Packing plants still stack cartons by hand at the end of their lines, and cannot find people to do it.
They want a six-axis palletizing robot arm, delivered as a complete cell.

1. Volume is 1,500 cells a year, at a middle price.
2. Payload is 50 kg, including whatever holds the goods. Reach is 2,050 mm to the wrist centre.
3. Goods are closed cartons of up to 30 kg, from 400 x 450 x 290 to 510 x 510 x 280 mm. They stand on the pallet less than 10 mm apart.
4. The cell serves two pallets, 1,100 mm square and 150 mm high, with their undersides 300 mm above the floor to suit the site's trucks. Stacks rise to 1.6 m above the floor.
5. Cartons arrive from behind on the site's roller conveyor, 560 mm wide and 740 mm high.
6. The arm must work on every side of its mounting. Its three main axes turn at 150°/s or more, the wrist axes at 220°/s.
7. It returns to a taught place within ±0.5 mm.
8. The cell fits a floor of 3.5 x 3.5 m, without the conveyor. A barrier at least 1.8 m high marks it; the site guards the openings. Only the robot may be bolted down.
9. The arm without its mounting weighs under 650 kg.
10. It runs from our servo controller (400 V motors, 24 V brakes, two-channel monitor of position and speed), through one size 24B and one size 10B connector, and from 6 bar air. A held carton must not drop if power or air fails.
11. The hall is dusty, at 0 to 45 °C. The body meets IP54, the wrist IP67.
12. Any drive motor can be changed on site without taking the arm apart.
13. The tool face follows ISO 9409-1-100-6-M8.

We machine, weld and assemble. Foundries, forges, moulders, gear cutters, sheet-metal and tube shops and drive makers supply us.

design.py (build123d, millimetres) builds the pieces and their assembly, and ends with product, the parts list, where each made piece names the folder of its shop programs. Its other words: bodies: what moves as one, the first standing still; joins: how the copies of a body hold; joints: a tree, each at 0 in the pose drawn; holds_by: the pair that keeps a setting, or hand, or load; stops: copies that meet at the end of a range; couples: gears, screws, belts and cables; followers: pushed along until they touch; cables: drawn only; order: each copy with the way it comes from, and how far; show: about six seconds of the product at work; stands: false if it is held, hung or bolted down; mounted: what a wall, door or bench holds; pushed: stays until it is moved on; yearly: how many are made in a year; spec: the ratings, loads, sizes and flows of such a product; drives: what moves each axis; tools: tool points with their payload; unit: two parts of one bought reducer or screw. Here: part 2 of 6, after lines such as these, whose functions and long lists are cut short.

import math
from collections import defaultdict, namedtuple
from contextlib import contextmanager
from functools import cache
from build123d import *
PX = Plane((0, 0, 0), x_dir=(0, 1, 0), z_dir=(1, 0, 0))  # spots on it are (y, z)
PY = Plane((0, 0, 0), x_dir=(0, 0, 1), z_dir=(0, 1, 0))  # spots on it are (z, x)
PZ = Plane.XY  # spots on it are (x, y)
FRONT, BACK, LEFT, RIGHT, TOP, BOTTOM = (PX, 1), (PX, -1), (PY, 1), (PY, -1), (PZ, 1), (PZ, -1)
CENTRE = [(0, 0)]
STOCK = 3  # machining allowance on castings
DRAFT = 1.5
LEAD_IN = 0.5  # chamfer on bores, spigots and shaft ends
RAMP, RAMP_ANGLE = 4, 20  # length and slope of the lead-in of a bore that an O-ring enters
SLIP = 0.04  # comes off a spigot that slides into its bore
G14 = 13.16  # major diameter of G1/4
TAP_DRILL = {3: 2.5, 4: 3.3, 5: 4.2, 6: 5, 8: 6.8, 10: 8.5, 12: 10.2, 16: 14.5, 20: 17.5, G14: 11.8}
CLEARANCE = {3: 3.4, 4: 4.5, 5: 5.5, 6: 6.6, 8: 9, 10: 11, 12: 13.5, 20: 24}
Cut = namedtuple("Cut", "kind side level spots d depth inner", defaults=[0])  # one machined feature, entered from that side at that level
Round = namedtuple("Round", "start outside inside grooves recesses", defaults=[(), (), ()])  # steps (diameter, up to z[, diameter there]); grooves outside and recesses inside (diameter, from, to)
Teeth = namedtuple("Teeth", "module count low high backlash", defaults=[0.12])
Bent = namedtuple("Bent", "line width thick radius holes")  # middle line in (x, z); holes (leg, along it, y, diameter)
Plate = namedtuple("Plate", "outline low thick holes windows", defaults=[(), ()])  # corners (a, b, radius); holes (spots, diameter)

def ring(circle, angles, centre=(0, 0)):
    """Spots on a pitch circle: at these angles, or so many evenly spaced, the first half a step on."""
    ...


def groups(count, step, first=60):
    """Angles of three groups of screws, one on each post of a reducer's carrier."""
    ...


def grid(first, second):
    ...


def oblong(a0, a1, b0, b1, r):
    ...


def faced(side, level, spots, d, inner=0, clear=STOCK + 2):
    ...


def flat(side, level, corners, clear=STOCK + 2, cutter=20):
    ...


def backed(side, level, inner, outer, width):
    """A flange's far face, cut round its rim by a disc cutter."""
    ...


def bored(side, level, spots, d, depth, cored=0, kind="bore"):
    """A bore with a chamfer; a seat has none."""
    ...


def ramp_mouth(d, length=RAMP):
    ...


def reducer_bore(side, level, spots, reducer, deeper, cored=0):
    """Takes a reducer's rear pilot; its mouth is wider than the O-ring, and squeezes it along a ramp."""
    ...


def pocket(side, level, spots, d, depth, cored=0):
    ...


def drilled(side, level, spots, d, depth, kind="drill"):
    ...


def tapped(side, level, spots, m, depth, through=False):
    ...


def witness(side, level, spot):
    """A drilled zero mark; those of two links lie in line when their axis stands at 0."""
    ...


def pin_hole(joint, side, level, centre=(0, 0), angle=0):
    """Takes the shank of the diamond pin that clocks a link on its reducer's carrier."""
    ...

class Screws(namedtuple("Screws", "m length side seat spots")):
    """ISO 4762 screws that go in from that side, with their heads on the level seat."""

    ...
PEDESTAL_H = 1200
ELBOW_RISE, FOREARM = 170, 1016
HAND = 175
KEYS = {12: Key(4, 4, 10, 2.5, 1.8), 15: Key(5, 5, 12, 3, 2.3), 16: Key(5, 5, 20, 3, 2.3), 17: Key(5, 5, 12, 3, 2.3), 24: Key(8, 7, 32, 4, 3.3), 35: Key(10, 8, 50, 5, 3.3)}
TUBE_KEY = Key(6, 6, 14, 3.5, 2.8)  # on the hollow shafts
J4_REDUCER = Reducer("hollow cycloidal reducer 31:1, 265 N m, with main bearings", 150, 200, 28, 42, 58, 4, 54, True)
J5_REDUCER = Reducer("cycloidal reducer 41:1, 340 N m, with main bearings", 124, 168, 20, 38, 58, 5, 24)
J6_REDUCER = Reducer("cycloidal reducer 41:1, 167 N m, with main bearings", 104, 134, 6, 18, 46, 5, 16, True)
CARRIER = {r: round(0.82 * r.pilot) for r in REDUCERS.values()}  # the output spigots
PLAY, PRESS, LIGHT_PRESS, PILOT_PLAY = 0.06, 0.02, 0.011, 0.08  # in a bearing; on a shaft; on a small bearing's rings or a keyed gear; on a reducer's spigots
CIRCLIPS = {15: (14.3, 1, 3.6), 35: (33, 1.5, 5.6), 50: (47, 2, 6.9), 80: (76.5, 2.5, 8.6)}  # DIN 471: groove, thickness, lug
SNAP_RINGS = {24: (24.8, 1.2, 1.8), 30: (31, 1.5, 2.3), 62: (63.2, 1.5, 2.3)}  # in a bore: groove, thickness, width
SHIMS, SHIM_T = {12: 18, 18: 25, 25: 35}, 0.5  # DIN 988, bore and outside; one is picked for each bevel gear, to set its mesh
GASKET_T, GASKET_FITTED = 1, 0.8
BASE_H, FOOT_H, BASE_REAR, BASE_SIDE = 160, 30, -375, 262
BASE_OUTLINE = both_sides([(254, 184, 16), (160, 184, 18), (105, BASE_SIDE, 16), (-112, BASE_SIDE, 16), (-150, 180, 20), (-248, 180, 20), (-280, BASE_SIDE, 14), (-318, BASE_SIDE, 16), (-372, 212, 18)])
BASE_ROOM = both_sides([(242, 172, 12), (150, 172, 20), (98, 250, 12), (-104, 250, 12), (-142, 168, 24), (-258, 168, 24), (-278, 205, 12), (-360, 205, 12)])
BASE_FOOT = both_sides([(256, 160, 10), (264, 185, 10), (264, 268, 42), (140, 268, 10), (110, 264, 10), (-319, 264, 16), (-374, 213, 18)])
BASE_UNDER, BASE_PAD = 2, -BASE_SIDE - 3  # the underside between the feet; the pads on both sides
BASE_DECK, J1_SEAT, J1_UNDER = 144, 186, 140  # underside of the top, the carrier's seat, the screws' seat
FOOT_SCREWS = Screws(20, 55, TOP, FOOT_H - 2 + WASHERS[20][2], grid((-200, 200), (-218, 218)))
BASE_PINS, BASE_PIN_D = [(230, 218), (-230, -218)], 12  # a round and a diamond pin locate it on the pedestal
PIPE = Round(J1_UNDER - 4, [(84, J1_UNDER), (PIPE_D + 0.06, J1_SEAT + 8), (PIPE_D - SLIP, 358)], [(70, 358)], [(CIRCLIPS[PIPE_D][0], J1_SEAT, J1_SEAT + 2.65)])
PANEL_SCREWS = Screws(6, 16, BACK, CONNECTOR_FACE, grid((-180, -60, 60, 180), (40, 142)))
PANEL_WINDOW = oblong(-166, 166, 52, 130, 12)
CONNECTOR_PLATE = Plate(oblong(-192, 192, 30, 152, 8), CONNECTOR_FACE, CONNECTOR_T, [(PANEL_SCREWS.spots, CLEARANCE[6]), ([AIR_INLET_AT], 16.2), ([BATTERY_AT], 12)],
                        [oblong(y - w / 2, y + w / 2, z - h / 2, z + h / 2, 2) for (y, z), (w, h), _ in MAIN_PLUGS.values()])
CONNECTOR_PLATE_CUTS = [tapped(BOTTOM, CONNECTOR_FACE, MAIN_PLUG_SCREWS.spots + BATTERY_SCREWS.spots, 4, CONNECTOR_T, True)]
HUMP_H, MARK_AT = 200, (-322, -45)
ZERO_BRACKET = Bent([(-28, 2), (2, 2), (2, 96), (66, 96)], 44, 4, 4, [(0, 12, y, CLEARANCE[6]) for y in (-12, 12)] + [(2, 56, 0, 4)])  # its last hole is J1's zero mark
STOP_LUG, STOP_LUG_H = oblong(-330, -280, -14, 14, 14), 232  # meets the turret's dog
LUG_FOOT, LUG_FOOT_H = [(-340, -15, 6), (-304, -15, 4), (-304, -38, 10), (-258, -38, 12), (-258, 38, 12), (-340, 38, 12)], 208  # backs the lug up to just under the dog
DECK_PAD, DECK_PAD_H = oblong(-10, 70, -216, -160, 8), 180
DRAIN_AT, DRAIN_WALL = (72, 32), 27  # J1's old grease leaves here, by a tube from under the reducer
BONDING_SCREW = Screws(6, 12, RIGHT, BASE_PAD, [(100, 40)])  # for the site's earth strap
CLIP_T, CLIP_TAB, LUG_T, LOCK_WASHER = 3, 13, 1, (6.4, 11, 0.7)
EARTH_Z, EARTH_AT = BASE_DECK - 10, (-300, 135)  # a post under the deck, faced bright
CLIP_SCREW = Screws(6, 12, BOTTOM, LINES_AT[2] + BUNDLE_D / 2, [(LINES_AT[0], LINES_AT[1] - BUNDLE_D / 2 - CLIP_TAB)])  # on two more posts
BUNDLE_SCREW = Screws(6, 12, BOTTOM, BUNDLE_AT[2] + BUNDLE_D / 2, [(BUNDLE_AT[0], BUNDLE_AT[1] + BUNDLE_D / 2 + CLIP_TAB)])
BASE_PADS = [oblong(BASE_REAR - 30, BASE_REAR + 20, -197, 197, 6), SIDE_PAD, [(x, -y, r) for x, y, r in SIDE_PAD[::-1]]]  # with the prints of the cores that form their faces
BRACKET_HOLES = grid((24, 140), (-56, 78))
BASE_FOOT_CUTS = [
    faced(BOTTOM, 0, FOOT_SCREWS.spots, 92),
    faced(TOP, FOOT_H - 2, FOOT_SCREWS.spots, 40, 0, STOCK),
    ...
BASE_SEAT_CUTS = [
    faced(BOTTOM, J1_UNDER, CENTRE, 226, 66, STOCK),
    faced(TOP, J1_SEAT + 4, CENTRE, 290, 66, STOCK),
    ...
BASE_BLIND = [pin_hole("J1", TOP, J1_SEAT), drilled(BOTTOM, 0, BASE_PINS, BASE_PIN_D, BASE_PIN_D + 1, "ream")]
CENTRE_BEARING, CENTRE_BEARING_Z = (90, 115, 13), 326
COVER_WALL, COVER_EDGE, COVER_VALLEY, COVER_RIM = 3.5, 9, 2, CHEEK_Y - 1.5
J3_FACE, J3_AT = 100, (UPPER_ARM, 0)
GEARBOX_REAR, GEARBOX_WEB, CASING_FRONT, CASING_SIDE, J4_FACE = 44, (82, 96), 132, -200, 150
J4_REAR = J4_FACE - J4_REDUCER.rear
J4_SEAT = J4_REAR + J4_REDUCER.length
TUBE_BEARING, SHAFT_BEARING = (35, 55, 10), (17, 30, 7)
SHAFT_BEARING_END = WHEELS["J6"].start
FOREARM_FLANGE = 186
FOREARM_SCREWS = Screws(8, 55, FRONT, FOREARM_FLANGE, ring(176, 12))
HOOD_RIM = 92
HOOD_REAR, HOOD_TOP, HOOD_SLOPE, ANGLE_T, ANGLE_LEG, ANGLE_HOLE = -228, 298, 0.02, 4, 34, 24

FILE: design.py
CASING_MARK = witness(BOTTOM, -127, (0, J3_FACE - 4))
# The elbow hood's facets, as for the shoulder cover.
HOOD_SIDE, HOOD_FRONT, HOOD_RELIEF_AT = CASING_SIDE - COVER_WALL, 118, (-128, 20)
HOOD_SKEW = 6  # the mould opens so many degrees rearward of y: draft for the steel that shuts along the front edge
HOOD_PLACE = Rot(0, 0, -HOOD_SKEW)
HOOD_SEAM, SEAM_DEPTH = 78, 0.8  # crosses the rear wall where the hood's two humps meet
HOOD_FACETS = [((0, HOOD_RIM, HOOD_TOP), (0, -HOOD_SLOPE, 1)), ((96, HOOD_SIDE, 240), (-0.05, -0.5, 1)), ((-146, HOOD_RIM, HOOD_TOP), (-1.85, -0.04, 1)), ((HOOD_REAR, HOOD_RIM, 0), (-1, -HOOD_SLOPE, 0)),
               ((HOOD_REAR, HOOD_RIM, -40), (-1, -0.06, -0.9)), ((30, HOOD_RIM, -134), (-0.23, -0.02, -1)), ((0, HOOD_RIM, -130), (0, -0.02, -1)), ((-108, -258, 0), (-0.5, -0.87, 0))]
HOOD_UPPER = [((0, HOOD_SIDE, 0), (0, -1, 0)), ((-96, -87, 269), (-0.24, -0.59, 0.77)), ((-70, HOOD_SIDE, 110), (-0.49, -0.82, 0.28))]  # over the wrist's motors
HOOD_LOWER = [((0, -258, 0), (0, -1, 0)), ((96, HOOD_SIDE, 0), (72, -28, 0)), ((0, -258, 78), (0, -0.55, 1)), ((0, -258, -52), (0, -0.65, -1))]  # over the elbow's

# ---------------------------------------------------------------- forearm and its three shafts

FOREARM_END, FOREARM_D, FOREARM_WALL, WRIST_SQUARE = 796, (126, 112), 8, 120
FOREARM_PADS, FOREARM_PAD_H = (340, 700), 72
FLARE_START, FLARE_HALF = 680, 32  # four broad ribs rise out of the tube to its square flange
HOUSING_SCREWS = Screws(10, 35, BOTTOM, FOREARM_END - 18, ring(136, 4))
HOSE_D, LEAD_D, HOSES_APART, HOSE_CLAMP_H = 8, 6, 14, 22
PAD_SCREWS = Screws(6, 30, LEFT, FOREARM_PAD_H + HOSE_CLAMP_H, grid(FOREARM_PADS, (-20, 20)))
# A slit ring squeezes the spindle's four-fingered tail on to the roll tube. With J4 on its mark, the key reaches its screw through a plugged hole under the forearm
SPINDLE_END, SPINDLE_FACE = 730, FOREARM - 140
TAIL_D, TAIL_END, SLIT, SLIT_L = 62, 782, 2, 48
CLAMP_START, CLAMP_END = SPINDLE_END + 4, SPINDLE_END + 28
SPINDLE_CLAMP = Round(CLAMP_START, [(92, CLAMP_END)], [(TAIL_D, CLAMP_END)])
PINCH_SCREW = Screws(8, 20, RIGHT, -8, [((CLAMP_START + CLAMP_END) / 2, 38)])
SPINDLE_CLAMP_CUTS = [flat(RIGHT, PINCH_SCREW.seat, [(CLAMP_START + 5, TAIL_D / 2), (CLAMP_END - 5, 66)], 27, 12), PINCH_SCREW.holes(-PINCH_SCREW.seat - SLIT / 2), PINCH_SCREW.threads(SLIT / 2)]
CLAMP_TURN = Rot(0, 0, -45)  # brings the hole out in the lower rib, clear of the flange's screws
ACCESS_SIDE, ACCESS_FACE = (Plane(CLAMP_TURN * PY.location), -1), -50
FOREARM_CUTS = [
    faced(BOTTOM, J4_REAR + J4_REDUCER.rim, CENTRE, 212, 118),
    bored(BOTTOM, J4_REAR + J4_REDUCER.rim, CENTRE, J4_REDUCER.pilot, 14, 120),
    backed(BOTTOM, FOREARM_FLANGE, 162, 204, 8),
    FOREARM_SCREWS._replace(side=BOTTOM).holes(FOREARM_FLANGE - J4_REAR - J4_REDUCER.rim, J4_REAR + J4_REDUCER.rim),
    faced(TOP, FOREARM_END, CENTRE, 172, 84),
    bored(TOP, FOREARM_END, CENTRE, 100, 22, 88),
    pocket(TOP, FOREARM_END - 22, CENTRE, 98, FOREARM_END - 18 - SPINDLE_END, 88),  # the clamp turns in here
    Cut("scallop", TOP, HOUSING_SCREWS.seat, ring(181, 4), 63, 8),  # seats the four screws, between the ribs
    HOUSING_SCREWS._replace(side=TOP).holes(18, FOREARM_END),
]
FOREARM_HOLES = [PAD_SCREWS.threads(FOREARM_PAD_H), drilled(ACCESS_SIDE, ACCESS_FACE, PINCH_SCREW.spots, TAP_DRILL[G14], 32), tapped(ACCESS_SIDE, ACCESS_FACE, PINCH_SCREW.spots, G14, 13)]
# The two inner shafts are located in the elbow alone; each slides in a greased spline of the wrist, ahead of its reducer, as the forearm grows with heat.
# The roll tube comes after its reducer and may have no play: its front spline is clamped, and a disc pack at its rear takes up the 0.25 of growth.
SPLINE, TILT_SPLINE, TOOL_SPLINE = Teeth(1.5, 36, 0, 26, 0.06), Teeth(1, 32, 0, 18, 0.06), Teeth(0.8, 16, 0, 16, 0.06)


def spline_at(spline, low, play=0):
    """A spline from z = low; it is tight in its broached bore, or slides with so much play."""
    return spline._replace(low=low, high=low + spline.high, backlash=spline.backlash + (PRESS + play) * bool(play))


HUB_SCREWS = Screws(8, 20, TOP, J4_SEAT + 9, ring(92, 6))
HUB_SEAL, TUBE_SEAL = (38, 58, 7), (20, 26, 4)  # keep the grease of J4's reducer and of the gearbox out of the forearm
HUB_D, HUB_FACE, HUB_GAP, TUBE_FLANGE_T = 114, J4_SEAT + 20, 9, 12
TUBE_ENDS = (HUB_FACE + HUB_GAP, SPINDLE_END + 30)
PACK_CIRCLE, PACK_T, PACK_BUSH, BUSH_SEAT = 88, 3, 18, 2  # its six bushes sit in the two hubs by turns
PACK_REAR_SCREWS = Screws(10, 25, TOP, TUBE_ENDS[0], ring(PACK_CIRCLE, (60, 180, 300)))
PACK_FRONT_SCREWS = Screws(10, 25, BOTTOM, HUB_FACE, ring(PACK_CIRCLE, (0, 120, 240)))
HUB_SEAL_END = J4_SEAT - 4 + HUB_SEAL[2]
ROLL_HUB = Round(J4_SEAT - 4, [(64 - SLIP, J4_SEAT), (HUB_D, HUB_FACE)], [(HUB_SEAL[1], HUB_SEAL_END), (51, HUB_FACE)])
ROLL_HUB_CUTS = [HUB_SCREWS.sinks(HUB_FACE), HUB_SCREWS.holes(9), drilled(TOP, HUB_FACE, PACK_FRONT_SCREWS.spots, PACK_BUSH + 2, HUB_FACE - HUB_SCREWS.seat, "sink"), pin_hole("J4", TOP, HUB_SCREWS.seat),
                 bored(TOP, HUB_FACE, PACK_REAR_SCREWS.spots, PACK_BUSH, BUSH_SEAT), PACK_REAR_SCREWS.threads(HUB_FACE - BUSH_SEAT, HUB_FACE - BUSH_SEAT - J4_SEAT)]
TUBE_HUB_FACE, TUBE_HUB_END = TUBE_ENDS[0] + TUBE_FLANGE_T, TUBE_ENDS[0] + 39
TUBE_HUB = Round(TUBE_ENDS[0], [(HUB_D, TUBE_HUB_FACE), (67, TUBE_HUB_END)], [(51, TUBE_HUB_END)])
TUBE_HUB_CUTS = [drilled(BOTTOM, TUBE_HUB.start, PACK_REAR_SCREWS.spots, PACK_BUSH + 2, TUBE_FLANGE_T), bored(BOTTOM, TUBE_HUB.start, PACK_FRONT_SCREWS.spots, PACK_BUSH, BUSH_SEAT),
                 PACK_FRONT_SCREWS.threads(TUBE_HUB.start + BUSH_SEAT, TUBE_FLANGE_T - BUSH_SEAT)]
TUBE_SPLINES = [spline_at(SPLINE, TUBE_ENDS[0]), spline_at(SPLINE, TUBE_ENDS[1] - SPLINE.high, 0.06)]  # the front one's play is that before it is clamped
ROLL_TUBE = Round(TUBE_ENDS[0], [(57, TUBE_ENDS[1] - 3), (57, TUBE_ENDS[1], 51)], [(44.4, TUBE_ENDS[1])], [(50, TUBE_SPLINES[0].high, TUBE_HUB_END + 0.2), (50, TUBE_SPLINES[1].low - 13, TUBE_SPLINES[1].low)])  # tube 57 x 6.3
TILT_TUBE_SPLINE, TOOL_SHAFT_SPLINE = spline_at(TILT_SPLINE, 830, 0.03), spline_at(TOOL_SPLINE, 809, 0.03)
TILT_TUBE = Round(62.5, [(35, GEARBOX_WEB[1]), (HUB_SEAL[0], 186), (40, 816), (34, 846), (34, TILT_TUBE_SPLINE.high, 30)], [(TUBE_SEAL[1], 66.5), (24, TILT_TUBE_SPLINE.high)],
                  [(CIRCLIPS[35][0], 64.4, 66), (29, 816, TILT_TUBE_SPLINE.low)])
TILT_TUBE_KEY = (TUBE_KEY, 35, 74.5)  # key, on this diameter, its middle
TOOL_SHAFT = Round(SHAFT_BEARING_END - SHAFT_BEARING[2], [(17, 62), (TUBE_SEAL[0], 70), (22, 796), (14.4, 823), (14.4, TOOL_SHAFT_SPLINE.high, 11)], (), [(10.5, 796, TOOL_SHAFT_SPLINE.low)])
TOOL_SHAFT_KEY = (KEYS[17], 17, 53.5)

# ---------------------------------------------------------------- wrist

ROLL_BEARING, ROLL_BEARINGS_AT, ROLL_SEAL = (70, 100, 16), (812, 834), (80, 100, 10)
LOCK_NUT = (70, 92, 12, 2)  # KM14: thread, across, thick, pitch
SPINDLE_SCREWS = Screws(6, 16, BOTTOM, SPINDLE_FACE - 6, ring(96, 10))
SPIGOT_END = SPINDLE_FACE + 4.5  # stays clear of the floor in the wrist body, so that the flange alone seats
SPINDLE = Round(SPINDLE_END, [(TAIL_D - SLIP, CLAMP_END), (65, TAIL_END), (70, 850), (76, 852), (80, SPINDLE_FACE - 12), (112, SPINDLE_FACE), (68 - SLIP, SPIGOT_END)],
                [(58.5, CLAMP_START, 51), (51, TUBE_ENDS[1] + 2), (58, SPIGOT_END)], [(66.5, 797, 801)])
BEARING_SPACER = Round(FOREARM_END, [(78, ROLL_BEARINGS_AT[0])], [(70.2, ROLL_BEARINGS_AT[0])])  # sets the lock nut out of the housing, where a hook spanner reaches it
SPINDLE_PIN = ring(96, [180])
SPINDLE_CUTS = [SPINDLE_SCREWS.sinks(SPINDLE_FACE - 12), SPINDLE_SCREWS._replace(side=TOP).holes(6, SPINDLE_FACE), drilled(TOP, SPINDLE_FACE, SPINDLE_PIN, 6, 13, "ream")]
SPINDLE_MARK, HOUSING_MARK = witness(FRONT, 56, (0, SPINDLE_FACE - 6)), witness(FRONT, 56.5, (0, SPINDLE_FACE - 19))
HOUSING_END = SPINDLE_FACE - 13
SPINDLE_HOUSING = Round(FOREARM_END, [(160, FOREARM_END + 20), (113, HOUSING_END)], [(100, 828), (92, 834), (100, HOUSING_END)])
HOUSING_SQUARE = oblong(-WRIST_SQUARE / 2, WRIST_SQUARE / 2, -WRIST_SQUARE / 2, WRIST_SQUARE / 2, 14)
SPINDLE_HOUSING_CUTS = [HOUSING_SCREWS.threads(FOREARM_END, 20)]
PILOT_END = ROLL_BEARINGS_AT[0] - 0.5  # the ring centres the wrist on the forearm, and lies shut in between its bore's floor and the bearing
PILOT_RING = Round(FOREARM_END - 21.5, [(100 - SLIP, FOREARM_END), (100 - SLIP, FOREARM_END + 2, 100.04), (100.04, PILOT_END)], [(95, PILOT_END)])
NECK_D, BODY_LEFT, BODY_RIGHT, J5_FACE = 78, 51, -45, -62
J5_REAR = J5_FACE - J5_REDUCER.rim
J5_SEAT = J5_REAR + J5_REDUCER.length
J5_POSTS = 30  # turns the carrier's posts clear of the neck
J5_OUTPUT_SCREWS = Screws(8, 60, RIGHT, J5_REAR + 9, ring(76, groups(2, 28, 60 + J5_POSTS)))
J5_CASE_SCREWS = Screws(6, 35, RIGHT, J5_REAR + 16, ring(150, 12))
NECK_BEARING, TILT_BEARING, CROSS_BEARING, STUB_BEARING, NEEDLE_BEARING = (35, 62, 14), (40, 62, 12), (15, 28, 7), (15, 24, 5), (14, 20, 12)
# The first two bevel gears sit on short shafts, one inside the other, which have their bearings in the wrist
MITRE_SEAT, MITRE_KEY_AT = (14.5, 27), 21  # a small bevel gear's seat and key, from its apex
# Three lip seals shut the bevel gears' grease in: in the neck, between the two short shafts, and outside the left pivot's bearing
NECK_SEAL, STUB_SEAL, PIVOT_SEAL = (35, 62, 7), (14, 22, 7), (40, 62, 6)
NECK_START, NECK_SHOULDER, STUB_SEAL_AT, TILT_STUB_END = SPINDLE_FACE + 5, -54, 865, FOREARM - MITRE_SEAT[1] - 1
NECK_BEARINGS_AT = (NECK_START + 9, FOREARM + NECK_SHOULDER - NECK_BEARING[2])
NECK_RING_AT, TILT_BEARING_AT = NECK_BEARINGS_AT[0] - SNAP_RINGS[62][1], BODY_LEFT - PIVOT_SEAL[2] - TILT_BEARING[2]
TILT_STUB_SPLINE, TOOL_STUB_SPLINE, STUB_BEARING_AT = spline_at(TILT_SPLINE, 850), spline_at(TOOL_SPLINE, 827), 854
TILT_STUB = Round(TILT_STUB_SPLINE.low, [(34, NECK_START), (35, NECK_BEARINGS_AT[0] + NECK_BEARING[2]), (41, NECK_BEARINGS_AT[1]), (35, FOREARM + NECK_SHOULDER), (25, TILT_STUB_END)],
                  [(STUB_BEARING[1], STUB_BEARING_AT + STUB_BEARING[2]), (STUB_SEAL[1], STUB_SEAL_AT + STUB_SEAL[2]), (15, TILT_STUB_END - NEEDLE_BEARING[2]), (NEEDLE_BEARING[1], TILT_STUB_END)],
                  [(29, TILT_STUB_SPLINE.high, NECK_START)], [(SNAP_RINGS[24][0], STUB_BEARING_AT - SNAP_RINGS[24][1] - 0.1, STUB_BEARING_AT)])
TILT_STUB_KEY = (KEYS[15], 25, FOREARM + NECK_SHOULDER + 6.5)
TOOL_STUB = Round(TOOL_STUB_SPLINE.low, [(14.4, STUB_BEARING_AT), (15, STUB_BEARING_AT + STUB_BEARING[2]), (17.5, 863), (NEEDLE_BEARING[0], FOREARM - MITRE_SEAT[1]), (12, FOREARM - MITRE_SEAT[0])], (), [(10.5, TOOL_STUB_SPLINE.high, STUB_BEARING_AT)])
TOOL_STUB_KEY = (KEYS[12], 12, FOREARM - MITRE_KEY_AT)
TOOL_STUB_CUTS = [tapped(TOP, TOOL_STUB.outside[-1][1], CENTRE, 4, 10)]
TILT_COUPLING = Round(825, [(41, NECK_START)], [(39, TILT_TUBE_SPLINE.low, 30), (30, NECK_START)])  # pressed on its stub; the cone picks up the long shaft
TOOL_COUPLING = Round(805, [(21, 846), (17.5, STUB_BEARING_AT)], [(19, TOOL_SHAFT_SPLINE.low, 11.5), (11.5, STUB_BEARING_AT)])
WRIST_BODY_CUTS = [
    faced(BACK, -140, CENTRE, 124, 44),
    bored(BACK, -140, CENTRE, 68, 5, 54),
    bored(BACK, -135, CENTRE, NECK_BEARING[1], NECK_SHOULDER + 135, 54),
    pocket(BACK, NECK_SHOULDER, CENTRE, 58.5, 14, 54),
    Cut("recess", BACK, NECK_RING_AT - FOREARM - 0.1, CENTRE, SNAP_RINGS[62][0], SNAP_RINGS[62][1] + 0.1),
    tapped(BACK, -140, SPINDLE_SCREWS.spots, 6, 12),
    drilled(BACK, -140, SPINDLE_PIN, 6, 11, "ream"),
    faced(RIGHT, BODY_RIGHT, CENTRE, 120, 44),
    bored(RIGHT, BODY_RIGHT, CENTRE, CARRIER[J5_REDUCER], J5_SEAT - BODY_RIGHT, 44),
    pocket(RIGHT, J5_SEAT, CENTRE, 60, 26, 50),
    J5_OUTPUT_SCREWS.threads(J5_SEAT),
    pin_hole("J5", RIGHT, J5_SEAT, angle=J5_POSTS),
    faced(LEFT, BODY_LEFT, CENTRE, 88, 44),
    bored(LEFT, BODY_LEFT, CENTRE, TILT_BEARING[1], BODY_LEFT - TILT_BEARING_AT, 50),
]
WRIST_BODY_MARK = witness(TOP, 55.5, (0, BODY_RIGHT + 6))
PUSHED_IN = (6007, 6802, 6818)  # their outer rings slide into place with the short shafts and the centre gear
BEARINGS = {6818: CENTRE_BEARING, 6907: TUBE_BEARING, 6903: SHAFT_BEARING, 6007: NECK_BEARING, 6802: STUB_BEARING, 6908: TILT_BEARING, 6902: CROSS_BEARING, 7914: ROLL_BEARING}
LARGE_BEVEL, SMALL_BEVEL = (27, 20.5, 27), (18, 12.5, 24)  # mitre gears: radius at heel and toe, teeth
BEVEL_BACKLASH = 0.1
# Each as sold: its size, hub, its dished face and its hub's end from the apex, bore and key.
BEVELS = {"Bevel pinion": (LARGE_BEVEL, 44, 25, -NECK_SHOULDER - SHIM_T, 25, KEYS[15]), "Bevel wheel": (LARGE_BEVEL, 32, 20.5, 40 - SHIM_T, 18, TUBE_KEY),
          "Small bevel gear": (SMALL_BEVEL, 23, MITRE_SEAT[0] - 0.5, MITRE_SEAT[1] - SHIM_T, 12, KEYS[12])}
PINION_SET_SCREW = tapped(LEFT, 22, [(47, 0)], 4, 10, True)
WRIST_TEETH = Teeth(1.5, 54, 76, 88)
CROSS_X = WRIST_TEETH.module * WRIST_TEETH.count
CARTRIDGES_AT = [(0, 0), (0, CROSS_X)]
CHEEK_FLOOR, CHEEK_RIM, CARTRIDGE_SEAT, CHEEK_INNER, TILT_RING_D, J6_FACE = 74, 92, 66, 53, 176, 116
CARTRIDGE_SCREWS = Screws(5, 12, LEFT, CARTRIDGE_SEAT + 3, ring(50, (30, 150, 270)))
CARTRIDGE = Round(30, [(38.5, 32, 40 - 0.01), (40 - 0.01, CARTRIDGE_SEAT), (62, CHEEK_FLOOR)], [(28, 37), (24, CHEEK_FLOOR - 7), (28, CHEEK_FLOOR)])
CARTRIDGE_CUTS = [CARTRIDGE_SCREWS._replace(side=TOP).sinks(CHEEK_FLOOR), CARTRIDGE_SCREWS._replace(side=TOP).holes(3)]
CROSS_SHAFT = Round(MITRE_SEAT[0], [(12, MITRE_SEAT[1]), (18, 30), (15, 91)], (), [(CIRCLIPS[15][0], 88, 89.1)])
CROSS_SHAFT_KEYS = [(KEYS[12], 12, MITRE_KEY_AT), (KEYS[15], 15, 81)]
CROSS_SHAFT_CUTS = [tapped(BOTTOM, CROSS_SHAFT.start, CENTRE, 4, 10)]
WRIST_GEAR = Round(CHEEK_FLOOR, [(19, WRIST_TEETH.low), (WRIST_TEETH.module * (WRIST_TEETH.count + 2), WRIST_TEETH.high)], [(15, WRIST_TEETH.high)])
J6_REAR = J6_FACE - J6_REDUCER.rear
J6_SEAT = J6_REAR + J6_REDUCER.length
J6_CASE_SCREWS = Screws(6, 20, FRONT, J6_REAR + J6_REDUCER.rim, ring(120, 8))
SIDE_COVER_T = 6
SIDE_COVER_SCREWS = Screws(5, 16, LEFT, CHEEK_RIM + GASKET_FITTED + SIDE_COVER_T, [(0, -53), *grid((-44, 44), [-28]), *grid((-44, 44), [CROSS_X + 28]), *grid((-46, 46), [CROSS_X / 2])])
CHEEK_OUTLINE = [(-53, -34, 10), (0, -63, 14), (53, -34, 10), (53, CROSS_X + 34, 10), (24, CROSS_X + 53, 14), (-24, CROSS_X + 53, 14), (-53, CROSS_X + 34, 10)]
WRIST_PORTS = [(0, CROSS_X / 2), (0, -30)]  # the inlet lies over the gears' mesh
SIDE_COVER = Plate(CHEEK_OUTLINE, CHEEK_RIM + GASKET_FITTED, SIDE_COVER_T)
SIDE_COVER_CUTS = [SIDE_COVER_SCREWS._replace(side=TOP).holes(SIDE_COVER_T), tapped(TOP, SIDE_COVER_SCREWS.seat, WRIST_PORTS, 6, SIDE_COVER_T, True)]
GEAR_WINDOW = [(46, -46, 45), (46, 20, 20), (30, CROSS_X / 2, 8), (46, CROSS_X - 20, 20), (46, CROSS_X + 46, 45)]
WRIST_GASKET = Plate(CHEEK_OUTLINE, CHEEK_RIM, GASKET_T, [(SIDE_COVER_SCREWS.spots, CLEARANCE[5])], [GEAR_WINDOW + [(-a, b, r) for a, b, r in GEAR_WINDOW[::-1]]])
TILT_CUTS = [
    faced(RIGHT, J5_FACE, CENTRE, TILT_RING_D + 6, 112),
    bored(RIGHT, J5_FACE, CENTRE, J5_REDUCER.pilot, 16, 116),
    tapped(RIGHT, J5_FACE, J5_CASE_SCREWS.spots, 6, 17),
    flat(LEFT, CHEEK_RIM, [(-66, -76), (66, CROSS_X + 66)]),
    pocket(LEFT, CHEEK_FLOOR, CARTRIDGES_AT, 63, CHEEK_FLOOR - CARTRIDGE_SEAT, 14),
    bored(LEFT, CARTRIDGE_SEAT, CARTRIDGES_AT[:1], 40, 15, 32),
    bored(LEFT, CARTRIDGE_SEAT, CARTRIDGES_AT[1:], 40, 53, 32),
    CARTRIDGE_SCREWS.threads(CARTRIDGE_SEAT, CARTRIDGE_SEAT - CHEEK_INNER + 1),
    CARTRIDGE_SCREWS.about(CARTRIDGES_AT[1]).threads(CARTRIDGE_SEAT),
    SIDE_COVER_SCREWS.threads(CHEEK_RIM),
    faced(FRONT, J6_FACE, CENTRE, 138, 0, 26),
    *reducer_bore(FRONT, J6_FACE, CENTRE, J6_REDUCER, 0.5),
    pocket(FRONT, J6_REAR - 0.5, CENTRE, 42, 21),
    J6_CASE_SCREWS.threads(J6_FACE),
]
TILT_MARKS = [witness(LEFT, BODY_RIGHT - 2, (68, 0)), witness(FRONT, CROSS_X + 53, (CHEEK_FLOOR + 2, 0))]
CAP_FACE = J5_REAR + J5_REDUCER.rear
WRIST_CAP = Round(J5_REAR - 8, [(118, J5_REAR + 2, 150), (150, CAP_FACE - 10, 168), (168, CAP_FACE)], [(0, J5_REAR - 2), (J5_REDUCER.pilot, CAP_FACE - RAMP), (J5_REDUCER.pilot, CAP_FACE, ramp_mouth(J5_REDUCER.pilot))])
WRIST_CAP_CUTS = [J5_CASE_SCREWS._replace(side=BOTTOM).sinks(WRIST_CAP.start), J5_CASE_SCREWS._replace(side=BOTTOM).holes(4), tapped(BOTTOM, WRIST_CAP.start, CENTRE, 6, 6, True)]
# Tool flange to ISO 9409-1-100-6-M8.
FLANGE_SCREWS = Screws(8, 16, TOP, J6_SEAT + 5, ring(44, groups(2, 60)))
TOOL_CIRCLE, TOOL_PILOT, TOOL_DOWEL = ring(100, 6), 63, ring(100, [0])
TOOL_FLANGE = Round(J6_SEAT - 3, [(125, HAND)], [(CARRIER[J6_REDUCER], J6_SEAT), (TAP_DRILL[G14], HAND - 6), (TOOL_PILOT, HAND)])
TOOL_FLANGE_CUTS = [FLANGE_SCREWS.sinks(HAND - 6), FLANGE_SCREWS.holes(5), tapped(TOP, HAND, TOOL_CIRCLE, 8, 14), drilled(TOP, HAND, TOOL_DOWEL, 8, 9, "ream"),
                    tapped(TOP, HAND - 6, CENTRE, G14, HAND - 6 - J6_SEAT, True)]  # for the plug where J6's old grease leaves
FLANGE_PLUG_L = 10
TOOL_FLANGE_BLIND = [pin_hole("J6", BOTTOM, J6_SEAT), witness(FRONT, 62.5, (0, J6_SEAT + 2))]

# ---------------------------------------------------------------- gripper; its z points away from the flange

GRIPPER_L, GRIPPER_W, GRIPPER_H, TOP_T, CUP_PLATE_T, LID_T = 400, 280, 279, 12, 15, 12
GRIPPER_OUTLINE = oblong(-GRIPPER_W / 2, GRIPPER_W / 2, -GRIPPER_L / 2, GRIPPER_L / 2, 10)
# An adapter stays on the flange; the gripper is built on the bench and screwed to it from outside
ADAPTER_T, ADAPTER_DOWEL = 16, ring(100, [180])
ADAPTER = Round(-5.5, [(TOOL_PILOT - SLIP, 0), (180, ADAPTER_T), (TOOL_PILOT - SLIP, ADAPTER_T + 3.5)], [(40, ADAPTER_T + 3.5)])
ADAPTER_SCREWS = Screws(8, 20, TOP, ADAPTER_T - 8.5, TOOL_CIRCLE)
GRIPPER_SCREWS = Screws(8, 30, BOTTOM, -ADAPTER_T, ring(160, (70, 110, 250, 290)))
ADAPTER_CUTS = [ADAPTER_SCREWS.sinks(ADAPTER_T), ADAPTER_SCREWS.holes(ADAPTER_SCREWS.seat), drilled(TOP, ADAPTER_T, GRIPPER_SCREWS.spots, CLEARANCE[8], ADAPTER_T),
                drilled(TOP, ADAPTER_T, ADAPTER_DOWEL, 8, ADAPTER_T + 1, "ream")]

ADAPTER_PIN_HOLE = drilled(BOTTOM, 0, TOOL_DOWEL, 8, 5, "ream")  # shuts in the tool flange's pin
POST_SQUARE, SKIN_T = 20, 1.5
POSTS_AT = grid((-GRIPPER_W / 2 + 14, GRIPPER_W / 2 - 14), (-GRIPPER_L / 2 + 30, GRIPPER_L / 2 - 30))
POST_TOP_SCREWS = Screws(8, 25, BOTTOM, 0, POSTS_AT)
POST_FOOT_SCREWS = Screws(8, 25, TOP, GRIPPER_H + 6, POSTS_AT)
SKIN_LEVELS = (45, 222)  # from the top plate
SKIN_X, SKIN_Y = POSTS_AT[-1][0] + POST_SQUARE / 2 + SKIN_T / 2, GRIPPER_L / 2 - 4
SKIN = Bent([(-SKIN_Y, SKIN_X - 0.25), (-SKIN_Y, 0), (SKIN_Y, 0), (SKIN_Y, SKIN_X - 0.25)], GRIPPER_H - TOP_T - 1, SKIN_T, 6,
            [(1, SKIN_Y + y, z - (GRIPPER_H - TOP_T) / 2, CLEARANCE[5]) for y in (POSTS_AT[0][1], POSTS_AT[1][1]) for z in SKIN_LEVELS])
SKIN_SCREWS = Screws(5, 8, BACK, -SKIN_X - SKIN_T / 2, grid((POSTS_AT[0][1], POSTS_AT[1][1]), [TOP_T + z for z in SKIN_LEVELS]))
POST_CUTS = [tapped(BOTTOM, 0, CENTRE, 8, 16), tapped(TOP, GRIPPER_H - TOP_T, CENTRE, 8, 22), tapped(FRONT, POST_SQUARE / 2, grid([0], SKIN_LEVELS), 5, 10)]
GRIPPER_INLETS = [(120, 22), (120, -22)]  # hose, lead; they pass outside the wrist as J6 turns
EJECTOR_AT, BLOW_OFF_AT, SWITCH_AT, BOARD_AT = (48, 0), (-24, 0), (-56, -24), (-20, -100)
VALVE_AT, BLOW_VALVE_AT = ((x, y + 100) for x, y in (EJECTOR_AT, BLOW_OFF_AT))  # each stands in line with what it feeds
SIGHT_SLOT = oblong(BOARD_AT[0] - 46, BOARD_AT[0] + 46, BOARD_AT[1] - 8, BOARD_AT[1] + 8, 4)  # over the board's lamps
TOP_PLATE = Plate(GRIPPER_OUTLINE, 0, TOP_T, [(CENTRE, 40)], [SIGHT_SLOT])
TOP_PLATE_CUTS = [tapped(BOTTOM, 0, GRIPPER_INLETS, 16, TOP_T, True), bored(BOTTOM, 0, CENTRE, TOOL_PILOT, 4, 40), drilled(BOTTOM, 0, POSTS_AT, CLEARANCE[8], TOP_T), GRIPPER_SCREWS.threads(0, TOP_T),
                  drilled(BOTTOM, 0, ADAPTER_DOWEL, 8, TOP_T, "ream")]
CUPS_AT, CUP_D, CUP_H = grid((-62, 62), (-118, 0, 118)), 100, 32
PLENUM = [(-80, -136), (80, 136)]
LID_Z = GRIPPER_H - GASKET_FITTED - LID_T
LID_SCREWS = Screws(5, 20, BOTTOM, LID_Z, grid((-92, 92), (-148, -50, 50, 148)) + grid([0], (-148, 148)))
CUP_PLATE = Plate(GRIPPER_OUTLINE, GRIPPER_H, CUP_PLATE_T)
CUP_PLATE_CUTS = [flat(BOTTOM, GRIPPER_H + 4, PLENUM, 4), LID_SCREWS.threads(GRIPPER_H), tapped(TOP, GRIPPER_H + CUP_PLATE_T, CUPS_AT, G14, CUP_PLATE_T - 4, True),
                  POST_FOOT_SCREWS.sinks(GRIPPER_H + CUP_PLATE_T), POST_FOOT_SCREWS.holes(6)]
LID_OUTLINE = oblong(-102, 102, -158, 158, 8)
VALVE_H, VALVE_BRANCH, VALVE_INLET = 24, 36, 56  # heights of the body, of the hose between the two, and of the first one's tee
VALVE_SCREWS = Screws(4, 30, BOTTOM, LID_Z - VALVE_H, [(x + a, y - 9) for x, y in (VALVE_AT, BLOW_VALVE_AT) for a in (-11, 11)])
BOARD_SIZE, BOARD_T, STANDOFF_H = (96, 44), 1.6, 10
STANDOFF_THREAD = tapped(TOP, STANDOFF_H, CENTRE, 3, 6, True)
BOARD_HOLES = grid((-43, 43), (-17, 17))
BOARD_SCREWS = Screws(3, 6, BOTTOM, LID_Z - STANDOFF_H - BOARD_T, BOARD_HOLES).about(BOARD_AT)
LID = Plate(LID_OUTLINE, LID_Z, LID_T)
LID_CUTS = [LID_SCREWS.holes(LID_T), tapped(BOTTOM, LID_Z, [EJECTOR_AT, BLOW_OFF_AT, SWITCH_AT], G14, LID_T, True), VALVE_SCREWS.threads(LID_Z), tapped(BOTTOM, LID_Z, BOARD_SCREWS.spots, 3, 7)]
GASKET = Plate(LID_OUTLINE, GRIPPER_H - GASKET_T, GASKET_T, [(LID_SCREWS.spots, 6)], [oblong(PLENUM[0][0], PLENUM[1][0], PLENUM[0][1], PLENUM[1][1], 10)])

# ---------------------------------------------------------------- pedestal, fence and stands

PEDESTAL_W, PEDESTAL_X, PEDESTAL_TOP, FLOOR_T, SHELL_T = 630, -52, 28, 20, 5
PEDESTAL_PLATE = Plate(oblong(PEDESTAL_X - PEDESTAL_W / 2, PEDESTAL_X + PEDESTAL_W / 2, -PEDESTAL_W / 2 + 15, PEDESTAL_W / 2 - 15, 36), -PEDESTAL_TOP, PEDESTAL_TOP, [(CENTRE, 200)])
PEDESTAL_STOCK = 2  # is faced off the top after welding, flat within 0.1; the face stays bare under the feet
PEDESTAL_PLATE_CUTS = [FOOT_SCREWS.threads(0, PEDESTAL_TOP)]
PEDESTAL_PINS = drilled(TOP, 0, BASE_PINS, BASE_PIN_D, BASE_PIN_D, "ream")
ANCHORS_AT = [(PEDESTAL_X + a, b) for a, b in grid((-355, 355), (-340, 0, 340))]
FLOOR_PLATE = Plate(oblong(PEDESTAL_X - 390, PEDESTAL_X + 390, -375, 375, 30), -PEDESTAL_H, FLOOR_T, [(ANCHORS_AT, 24), ([(PEDESTAL_X, 0)], 200)])
SHELL_X, SHELL_Y = PEDESTAL_W / 2 - 9, PEDESTAL_W / 2 - 24
SHELL = Bent([(-SHELL_Y, SHELL_X), (-SHELL_Y, 0), (SHELL_Y, 0), (SHELL_Y, SHELL_X)], PEDESTAL_H - PEDESTAL_TOP - FLOOR_T, SHELL_T, 25, [])
FENCE_X, FENCE_Y, BAY, FENCE_H = (-1500, 1500), (-2230, 770), 1000, 2000  # marks the cell; guarding its openings is left to the site
POST_TUBE, RAIL_TUBE, LEG_TUBE = (50, 50, 2), (40, 40, 2), (40, 40, 2)
RAIL_L, LONG_RAIL_L = BAY - POST_TUBE[0], 1.5 * BAY - POST_TUBE[0]
RAIL_LEVELS = {"top": FENCE_H - 30, "header": 1910, "hatch": 1280, "middle": 1070, "sill": 530, "low": 170}
PALLET, PALLET_H, STAND_H, STANDS_AT = 1100, 150, 300, [(-750, -1380), (770, -1360)]
STAND_RAIL_TUBE, STAND_RAIL_L = (20, 40, 2), PALLET - 20 - 2 * LEG_TUBE[0]
TUBES = {"Fence post": (POST_TUBE, FENCE_H), "Fence rail": (RAIL_TUBE, RAIL_L), "Long rail": (RAIL_TUBE, LONG_RAIL_L), "Stand leg": (LEG_TUBE, STAND_H), "Stand rail": (STAND_RAIL_TUBE, STAND_RAIL_L)}
CARTON, SMALL_CARTON = (510, 510, 280), (400, 450, 290)
CONVEYOR_AT, CONVEYOR_SIZE, ROLLER_D, ROLLER_STEP = (950, -430), (560, 1900, 740), 50, 100

# ================================================================ features


def arcs(corners):
    """For each corner (a, b, radius) of an outline: where its arc starts, its middle, its end, and its centre."""
    out = []
    for before, (a, b, r), after in zip(corners[-1:] + corners[:-1], corners, corners[1:] + corners[:1]):
        here = Vector(a, b)
        if not r:
            out.append((here,) * 4)
            continue
        u, v = (Vector(*before[:2]) - here).normalized(), (Vector(*after[:2]) - here).normalized()
        half = math.radians(u.get_angle(v)) / 2
        mid = (u + v).normalized()
        centre = here + mid * (r / math.sin(half))
        out.append((here + u * (r / math.tan(half)), centre - mid * r, here + v * (r / math.tan(half)), centre))
    return out


def outline(corners):
    turns, edges = arcs(corners), []
    for (start, middle, end, _), following in zip(turns, turns[1:] + turns[:1]):
        if (start - end).length > 1e-6:
            edges.append(Edge.make_three_point_arc(start, middle, end))
        if (end - following[0]).length > 1e-6:
            edges.append(Edge.make_line(end, following[0]))
    return Face(Wire(edges))


def disc(d, at=(0, 0)):
    return Face(Wire.make_circle(d / 2, Plane((*at, 0))))


def prism(face, plane, low, high, draft=0):
    """The face, laid on the plane at low and drawn out to high."""
    laid = plane.offset(low) * face
    if laid.normal_at().dot(plane.z_dir) * (high - low) < 0:
        laid = -laid
    return Solid.extrude_taper(laid, plane.z_dir * (high - low), draft) if draft else Solid.extrude(laid, plane.z_dir * (high - low))


def revolved(points, plane=PZ, at=(0, 0)):
    """An outline of (diameter, level[, corner radius]) turned about the plane's normal through at."""
    face = outline([(p[0] / 2, p[1], p[2] if len(p) > 2 else 0) for p in points])
    return plane * (Pos(*at) * Solid.revolve(Plane.XZ * face, 360, Axis.Z))


def rod(d, low, high, plane=PZ, at=(0, 0), bore=0):
    return revolved([(bore, low), (d, low), (d, high), (bore, high)], plane, at)


def brick(x, y, z):
    return Solid.make_box(x[1] - x[0], y[1] - y[0], z[1] - z[0], Plane((x[0], y[0], z[0])))


def faceted(solid, facets, wall=0):
    """What is left of the solid behind every facet, moved in by wall."""
    for point, way in facets:
        solid = solid.split(Plane(point, z_dir=way).offset(-wall), Keep.BOTTOM)
    return solid


def rounded(solid, facets, wall):
    """The same, with the edges between the facets rounded."""
    return solid & faceted(solid.offset_3d(None, 40, kind=Kind.INTERSECTION), facets, COVER_EDGE).offset_3d(None, COVER_EDGE - wall)


def blended(first, second, wall):
    """Two humps of a cover as one, with the valley between them rounded."""
    both = first.fuse(second).clean()
    return both.fillet(COVER_VALLEY + wall, new_edges(first, second, combined=both).filter_by(GeomType.LINE))


def softened(solid, plane, level, radius):
    """The solid with the rim of its face at that level rounded."""
    return solid.fillet(radius, [e for e in solid.edges() if all(abs(plane.to_local_coords(e @ t).Z - level) < 1e-3 for t in (0, 0.5))])


def removed(cut):
    """The metal that a cut takes away."""
    (plane, sign), d = cut.side, cut.d
    top, floor, c = cut.level, cut.level - sign * cut.depth, sign * LEAD_IN
    if cut.kind == "flat":
        (a0, b0), (a1, b1) = cut.spots
        return [prism(outline(oblong(a0, a1, b0, b1, d / 2)), plane, top, top + sign * cut.depth)]
    if cut.kind == "face":
        points = [(cut.inner, top), (d, top), (d, top + sign * cut.depth), (cut.inner, top + sign * cut.depth)]
    elif cut.kind == "back":
        points = [(cut.inner, top), (d, top), (d, floor), (cut.inner, floor)]
    elif cut.kind == "bore":
        points = [(0, top), (d + 2 * LEAD_IN, top), (d, top - c), (d, floor), (0, floor)]
    elif cut.kind == "ramp":
        points = [(0, top), (ramp_mouth(d, cut.depth), top), (ramp_mouth(d, -1), floor - sign), (0, floor - sign)]
    elif cut.kind == "tap" and cut.inner:
        points = [(0, top), (d, top), (d, floor), (TAP_DRILL[d], floor), (TAP_DRILL[d], floor - sign * cut.inner), (0, floor - sign * cut.inner)]
    else:
        points = [(0, top), (d, top), (d, floor), (0, floor)]
    return [revolved(points, plane, at) for at in cut.spots]


def machine(cuts):
    """Takes the cuts off the part that is being built."""
    if cuts:
        add([solid for cut in cuts for solid in removed(cut)], mode=Mode.SUBTRACT)


def stepped(start, steps, inward):
    """(diameter, z) along the steps of a turned piece, with a lead-in on every corner that stands out."""
    points, low = [], start
    for k, (d, high, *cone) in enumerate(steps):
        end = cone[0] if cone else d
        before = (steps[k - 1][2:] or steps[k - 1][:1])[0] if k else None
        after = steps[k + 1][0] if k + 1 < len(steps) else None
        first, last = (d > 0 and not cone and (other is None or (other - d) * -inward > 2.5 * LEAD_IN) for other in (before, after))
        points += [(d - inward * 2 * LEAD_IN, low), (d, low + LEAD_IN)] if first else [(d, low)]
        points += [(end, high - LEAD_IN), (end - inward * 2 * LEAD_IN, high)] if last else [(end, high)]
        low = high
    return [p for p, q in zip(points, [None] + points) if p != q]


def turned(blank):
    """Adds a turned piece to the part that is being built."""
    end = blank.outside[-1][1]
    inside = stepped(blank.start, blank.inside or [(0, end)], -1)
    add(revolved(stepped(blank.start, blank.outside, 1) + inside[::-1]))
    for d, low, high in blank.grooves:
        add(rod(d + 30, low, high, bore=d), mode=Mode.SUBTRACT)
    for d, low, high in blank.recesses:
        add(rod(d, low, high), mode=Mode.SUBTRACT)


def flank(teeth, thicker=0):
    """(radius, angle from the tooth's middle) up one flank: the root's rounding, then the involute."""
    m, pressure = teeth.module, math.radians(20)
    pitch = m * teeth.count / 2
    base, root = pitch * math.cos(pressure), pitch - 1.25 * m

    def half(r):
        roll = math.acos(min(1, base / r))
        return (math.pi * m / 2 - teeth.backlash + thicker) / (2 * pitch) + math.tan(pressure) - pressure - math.tan(roll) + roll

    foot = root + 0.3 * m
    return [(root, half(foot) + 0.19 * m / root), *[(r, half(r)) for r in (foot, pitch, pitch + m)]]


def toothed(teeth):
    """A gear's outline, with a tooth on +x."""
    edges, step, up = [], 2 * math.pi / teeth.count, flank(teeth)
    for k in range(teeth.count):
        a, b, c, d, e, f, g, h, i = [Vector(r * math.cos(k * step + t), r * math.sin(k * step + t)) for r, t in [*[(r, -t) for r, t in up], *up[::-1], (up[0][0], step - up[0][1])]]
        edges += [Edge.make_line(a, b), Edge.make_three_point_arc(b, c, d), Edge.make_line(d, e), Edge.make_three_point_arc(e, f, g), Edge.make_line(g, h), Edge.make_line(h, i)]
    return Face(Wire(edges))


def hobbed(teeth):
    gaps = disc(teeth.module * (teeth.count + 6)).cut(toothed(teeth)).face()
    add(prism(gaps, PZ, teeth.low, teeth.high), mode=Mode.SUBTRACT)


def spline_bore(spline):
    """Corners of a broached spline; it is tight on the flanks of a shaft that is given no play."""
    step, (_, foot, pitch, tip) = 2 * math.pi / spline.count, flank(spline, -PRESS)
    arc = Edge.make_three_point_arc(*[Vector(r * math.cos(t), r * math.sin(t)) for r, t in (foot, pitch, tip)])
    up = [(foot[0] - 0.2 * spline.module, foot[1] + 0.003), *[(p.length, math.atan2(p.Y, p.X)) for p in (arc @ 0.25, arc @ 0.5, arc @ 0.75)], (tip[0] + 0.13 * spline.module, tip[1])]
    return [(r * math.cos(k * step + t), r * math.sin(k * step + t)) for k in range(spline.count) for r, t in [*[(r, -t) for r, t in up], *up[::-1]]]


def splined(blank, spline):
    add(prism(outline([(*p, 0) for p in spline_bore(spline)]), PZ, blank.start, blank.outside[-1][1]), mode=Mode.SUBTRACT)


def key_shape(key, d, at):
    """A key as it lies on +x in a shaft of diameter d, its middle at z = at."""
    r = key.width / 2
    return prism(outline(oblong(-r, r, at - key.length / 2, at + key.length / 2, r)), PX, d / 2 - key.seat, d / 2 - key.seat + key.high)


def keyway(key, d, low, high):
    add(brick((0, d / 2 + key.hub), (-key.width / 2, key.width / 2), (low, high)), mode=Mode.SUBTRACT)


def cut_out(plate, cuts=()):
    """Adds a flat piece to the part that is being built."""
    add(prism(outline(plate.outline), PZ, plate.low, plate.low + plate.thick))
    openings = [disc(d, at) for spots, d in plate.holes for at in spots] + [outline(w) for w in plate.windows]
    if openings:
        add([prism(face, PZ, plate.low, plate.low + plate.thick) for face in openings], mode=Mode.SUBTRACT)
    machine(cuts)


def folded(sheet):
    """Adds a bent strip to the part that is being built; its width lies along y."""
    line = [Vector(*p) for p in sheet.line]
    ways = [(b - a).normalized() for a, b in zip(line, line[1:])]
    sides = []
    for side in (1, -1):
        corners = []
        for p, u, v in zip(line, ways[:1] + ways, ways + ways[-1:]):
            shift = Vector(-u.Y - v.Y, u.X + v.X) * (side * sheet.thick / 2 / (1 + u.dot(v)))
            turn = u.cross(v).Z * side
            corners.append(((p + shift).X, (p + shift).Y, 0 if abs(turn) < 1e-6 else sheet.radius + sheet.thick * (turn < 0)))
        sides.append(corners)
    add(prism(outline(sides[0] + sides[1][::-1]), Plane.XZ, -sheet.width / 2, sheet.width / 2))
    for leg, along, y, d in sheet.holes:
        p, u = line[leg] + ways[leg] * along, ways[leg]
        add(rod(d, -sheet.thick, sheet.thick, Plane((p.X, y, p.Y), z_dir=(-u.Y, 0, u.X))), mode=Mode.SUBTRACT)


def sawn(tube, length):
    """Adds a length of rectangular tube along z."""
    w, h, wall = tube
    with BuildSketch() as section:
        RectangleRounded(w, h, 2 * wall)
        RectangleRounded(w - 2 * wall, h - 2 * wall, wall, mode=Mode.SUBTRACT)
    extrude(section.sketch, amount=length)


def even(rows, count):
    """Rows at even steps, on curves that pass through the given ones and never overshoot them."""
    rates = [[(v - u) / (b[0] - a[0]) for u, v in zip(a, b)] for a, b in zip(rows, rows[1:])]
    slopes = [rates[0], *([2 * p * q / (p + q) if p * q > 0 else 0 for p, q in zip(a, b)] for a, b in zip(rates, rates[1:])), rates[-1]]
    out = []
    for i in range(count):
        s = rows[0][0] + i * (rows[-1][0] - rows[0][0]) / (count - 1)
        k = max(j for j in range(len(rows) - 1) if rows[j][0] <= s)
        h = rows[k + 1][0] - rows[k][0]
        t = (s - rows[k][0]) / h
        out.append([(1 + 2 * t) * (1 - t) ** 2 * a + t * (1 - t) ** 2 * h * p + t * t * (3 - 2 * t) * b + t * t * (t - 1) * h * q for a, b, p, q in zip(rows[k], rows[k + 1], slopes[k], slopes[k + 1])])
    return out


def lean(height, draft=DRAFT):
    return abs(height) * math.tan(math.radians(draft))


def drafted(low, high, reach):
    """A flange seen edgewise: it is thickest on the parting, and draws to low and high so far from there."""
    return outline([(low - lean(reach), 0, 0), (low, reach, 0), (high, reach, 0), (high + lean(reach), 0, 0), (high, -reach, 0), (low, -reach, 0)])


# ================================================================ base and turret


def base_room():
    """The hollow under the base, round its boss and ribs."""
    room = softened(prism(outline(BASE_ROOM), PZ, BASE_UNDER, BASE_DECK, DRAFT), PZ, BASE_DECK, 6)
    rib = prism(outline([(J1_UNDER, 116, 0), (104, 170, 0), (104, 290, 0), (BASE_H + 12, 290, 0), (BASE_H + 12, 116, 0)]), PY, -6, 6)
    ribs = [rib.rotate(Axis.Z, angle) for angle in (-140, -35, 35, 140)]
    pads = [rod(30, side * BASE_SIDE, side * (BASE_SIDE - 30), PY, at) for at in BRACKET_HOLES for side in (-1, 1)]
    pads += [rod(30, -BASE_SIDE, BASE_PAD + DRAIN_WALL, PY, at) for at in (DRAIN_AT, *BONDING_SCREW.spots)] + [rod(20, BASE_REAR, BASE_REAR + 24, PX, at) for at in PANEL_SCREWS.spots]
    pads += [rod(22, screw.seat + CLIP_T, BASE_DECK + 1, at=screw.spots[0]) for screw in (CLIP_SCREW, BUNDLE_SCREW)] + [rod(22, EARTH_Z - STOCK, BASE_DECK + 1, at=EARTH_AT)]
    room = room.fuse(revolved([(244, BASE_DECK - 2), (340, BASE_DECK - 2), (326, BASE_DECK + 24, 6), (250, BASE_DECK + 24, 6)]))
    return room.cut(rod(244, J1_UNDER - STOCK, BASE_DECK + 1), *ribs, *pads).fuse(
        rod(72, 100, J1_SEAT + 4 + STOCK), prism(outline(PANEL_WINDOW), PX, BASE_REAR - 8, BASE_REAR + 30), prism(outline(oblong(-345, -215, -100, 100, 20)), PZ, BASE_DECK - 10, HUMP_H - 24, 25))


def base_pads():
    return [prism(outline(pad), PZ, BASE_UNDER, 156, 1) for pad in BASE_PADS]


def base_body():
    with BuildPart() as body:
        add(softened(prism(outline(BASE_OUTLINE), PZ, BASE_UNDER, BASE_H, DRAFT), PZ, BASE_H, 8))
        add(softened(prism(outline(BASE_FOOT), PZ, BASE_UNDER, FOOT_H, DRAFT), PZ, FOOT_H, 4))
        add([revolved([(0, -STOCK), (80, -STOCK), (84, BASE_UNDER), (0, BASE_UNDER)], at=at) for at in FOOT_SCREWS.spots])
        add(revolved([(0, BASE_H - 5), (384, BASE_H - 5), (366, J1_SEAT - 2, 6), (284, J1_SEAT), (280, J1_SEAT + 4 + STOCK), (0, J1_SEAT + 4 + STOCK)]))
        add(softened(prism(outline(oblong(-366, -190, -128, 128, 36)), PZ, BASE_H - 8, HUMP_H - 4, 25), PZ, HUMP_H - 4, 8))
        add(prism(outline(oblong(MARK_AT[0] - 30, MARK_AT[0] + 8, MARK_AT[1] - 26, MARK_AT[1] + 26, 6)), PZ, BASE_H, HUMP_H + STOCK, DRAFT))
        add(prism(outline(STOP_LUG), PZ, HUMP_H - 10, STOP_LUG_H, 2))
        add(prism(outline(LUG_FOOT), PZ, HUMP_H - 10, LUG_FOOT_H, 2))
        add(softened(prism(outline(DECK_PAD), PZ, BASE_H - 5, DECK_PAD_H, 5), PZ, DECK_PAD_H, 3))
        add([faceted(pad, [((BASE_REAR, 0, 0), (-1, 0, 0)), ((0, BASE_PAD, 0), (0, -1, 0)), ((0, -BASE_PAD, 0), (0, 1, 0))]) for pad in base_pads()])
    return body.part


@cache
def base_casting():
    return base_body().cut(base_room())


def make_base():
    with BuildPart() as base:
        add(base_casting())
        machine(BASE_FOOT_CUTS + BASE_SEAT_CUTS + BASE_BLIND)
    return base.part


def make_cable_pipe():
    with BuildPart() as pipe:
        turned(PIPE)
    return pipe.part


def make_connector_plate():
    with BuildPart() as plate:
        cut_out(CONNECTOR_PLATE, CONNECTOR_PLATE_CUTS)
    return plate.part


def make_zero_bracket():
    with BuildPart() as bracket:
        folded(ZERO_BRACKET)
    return bracket.part
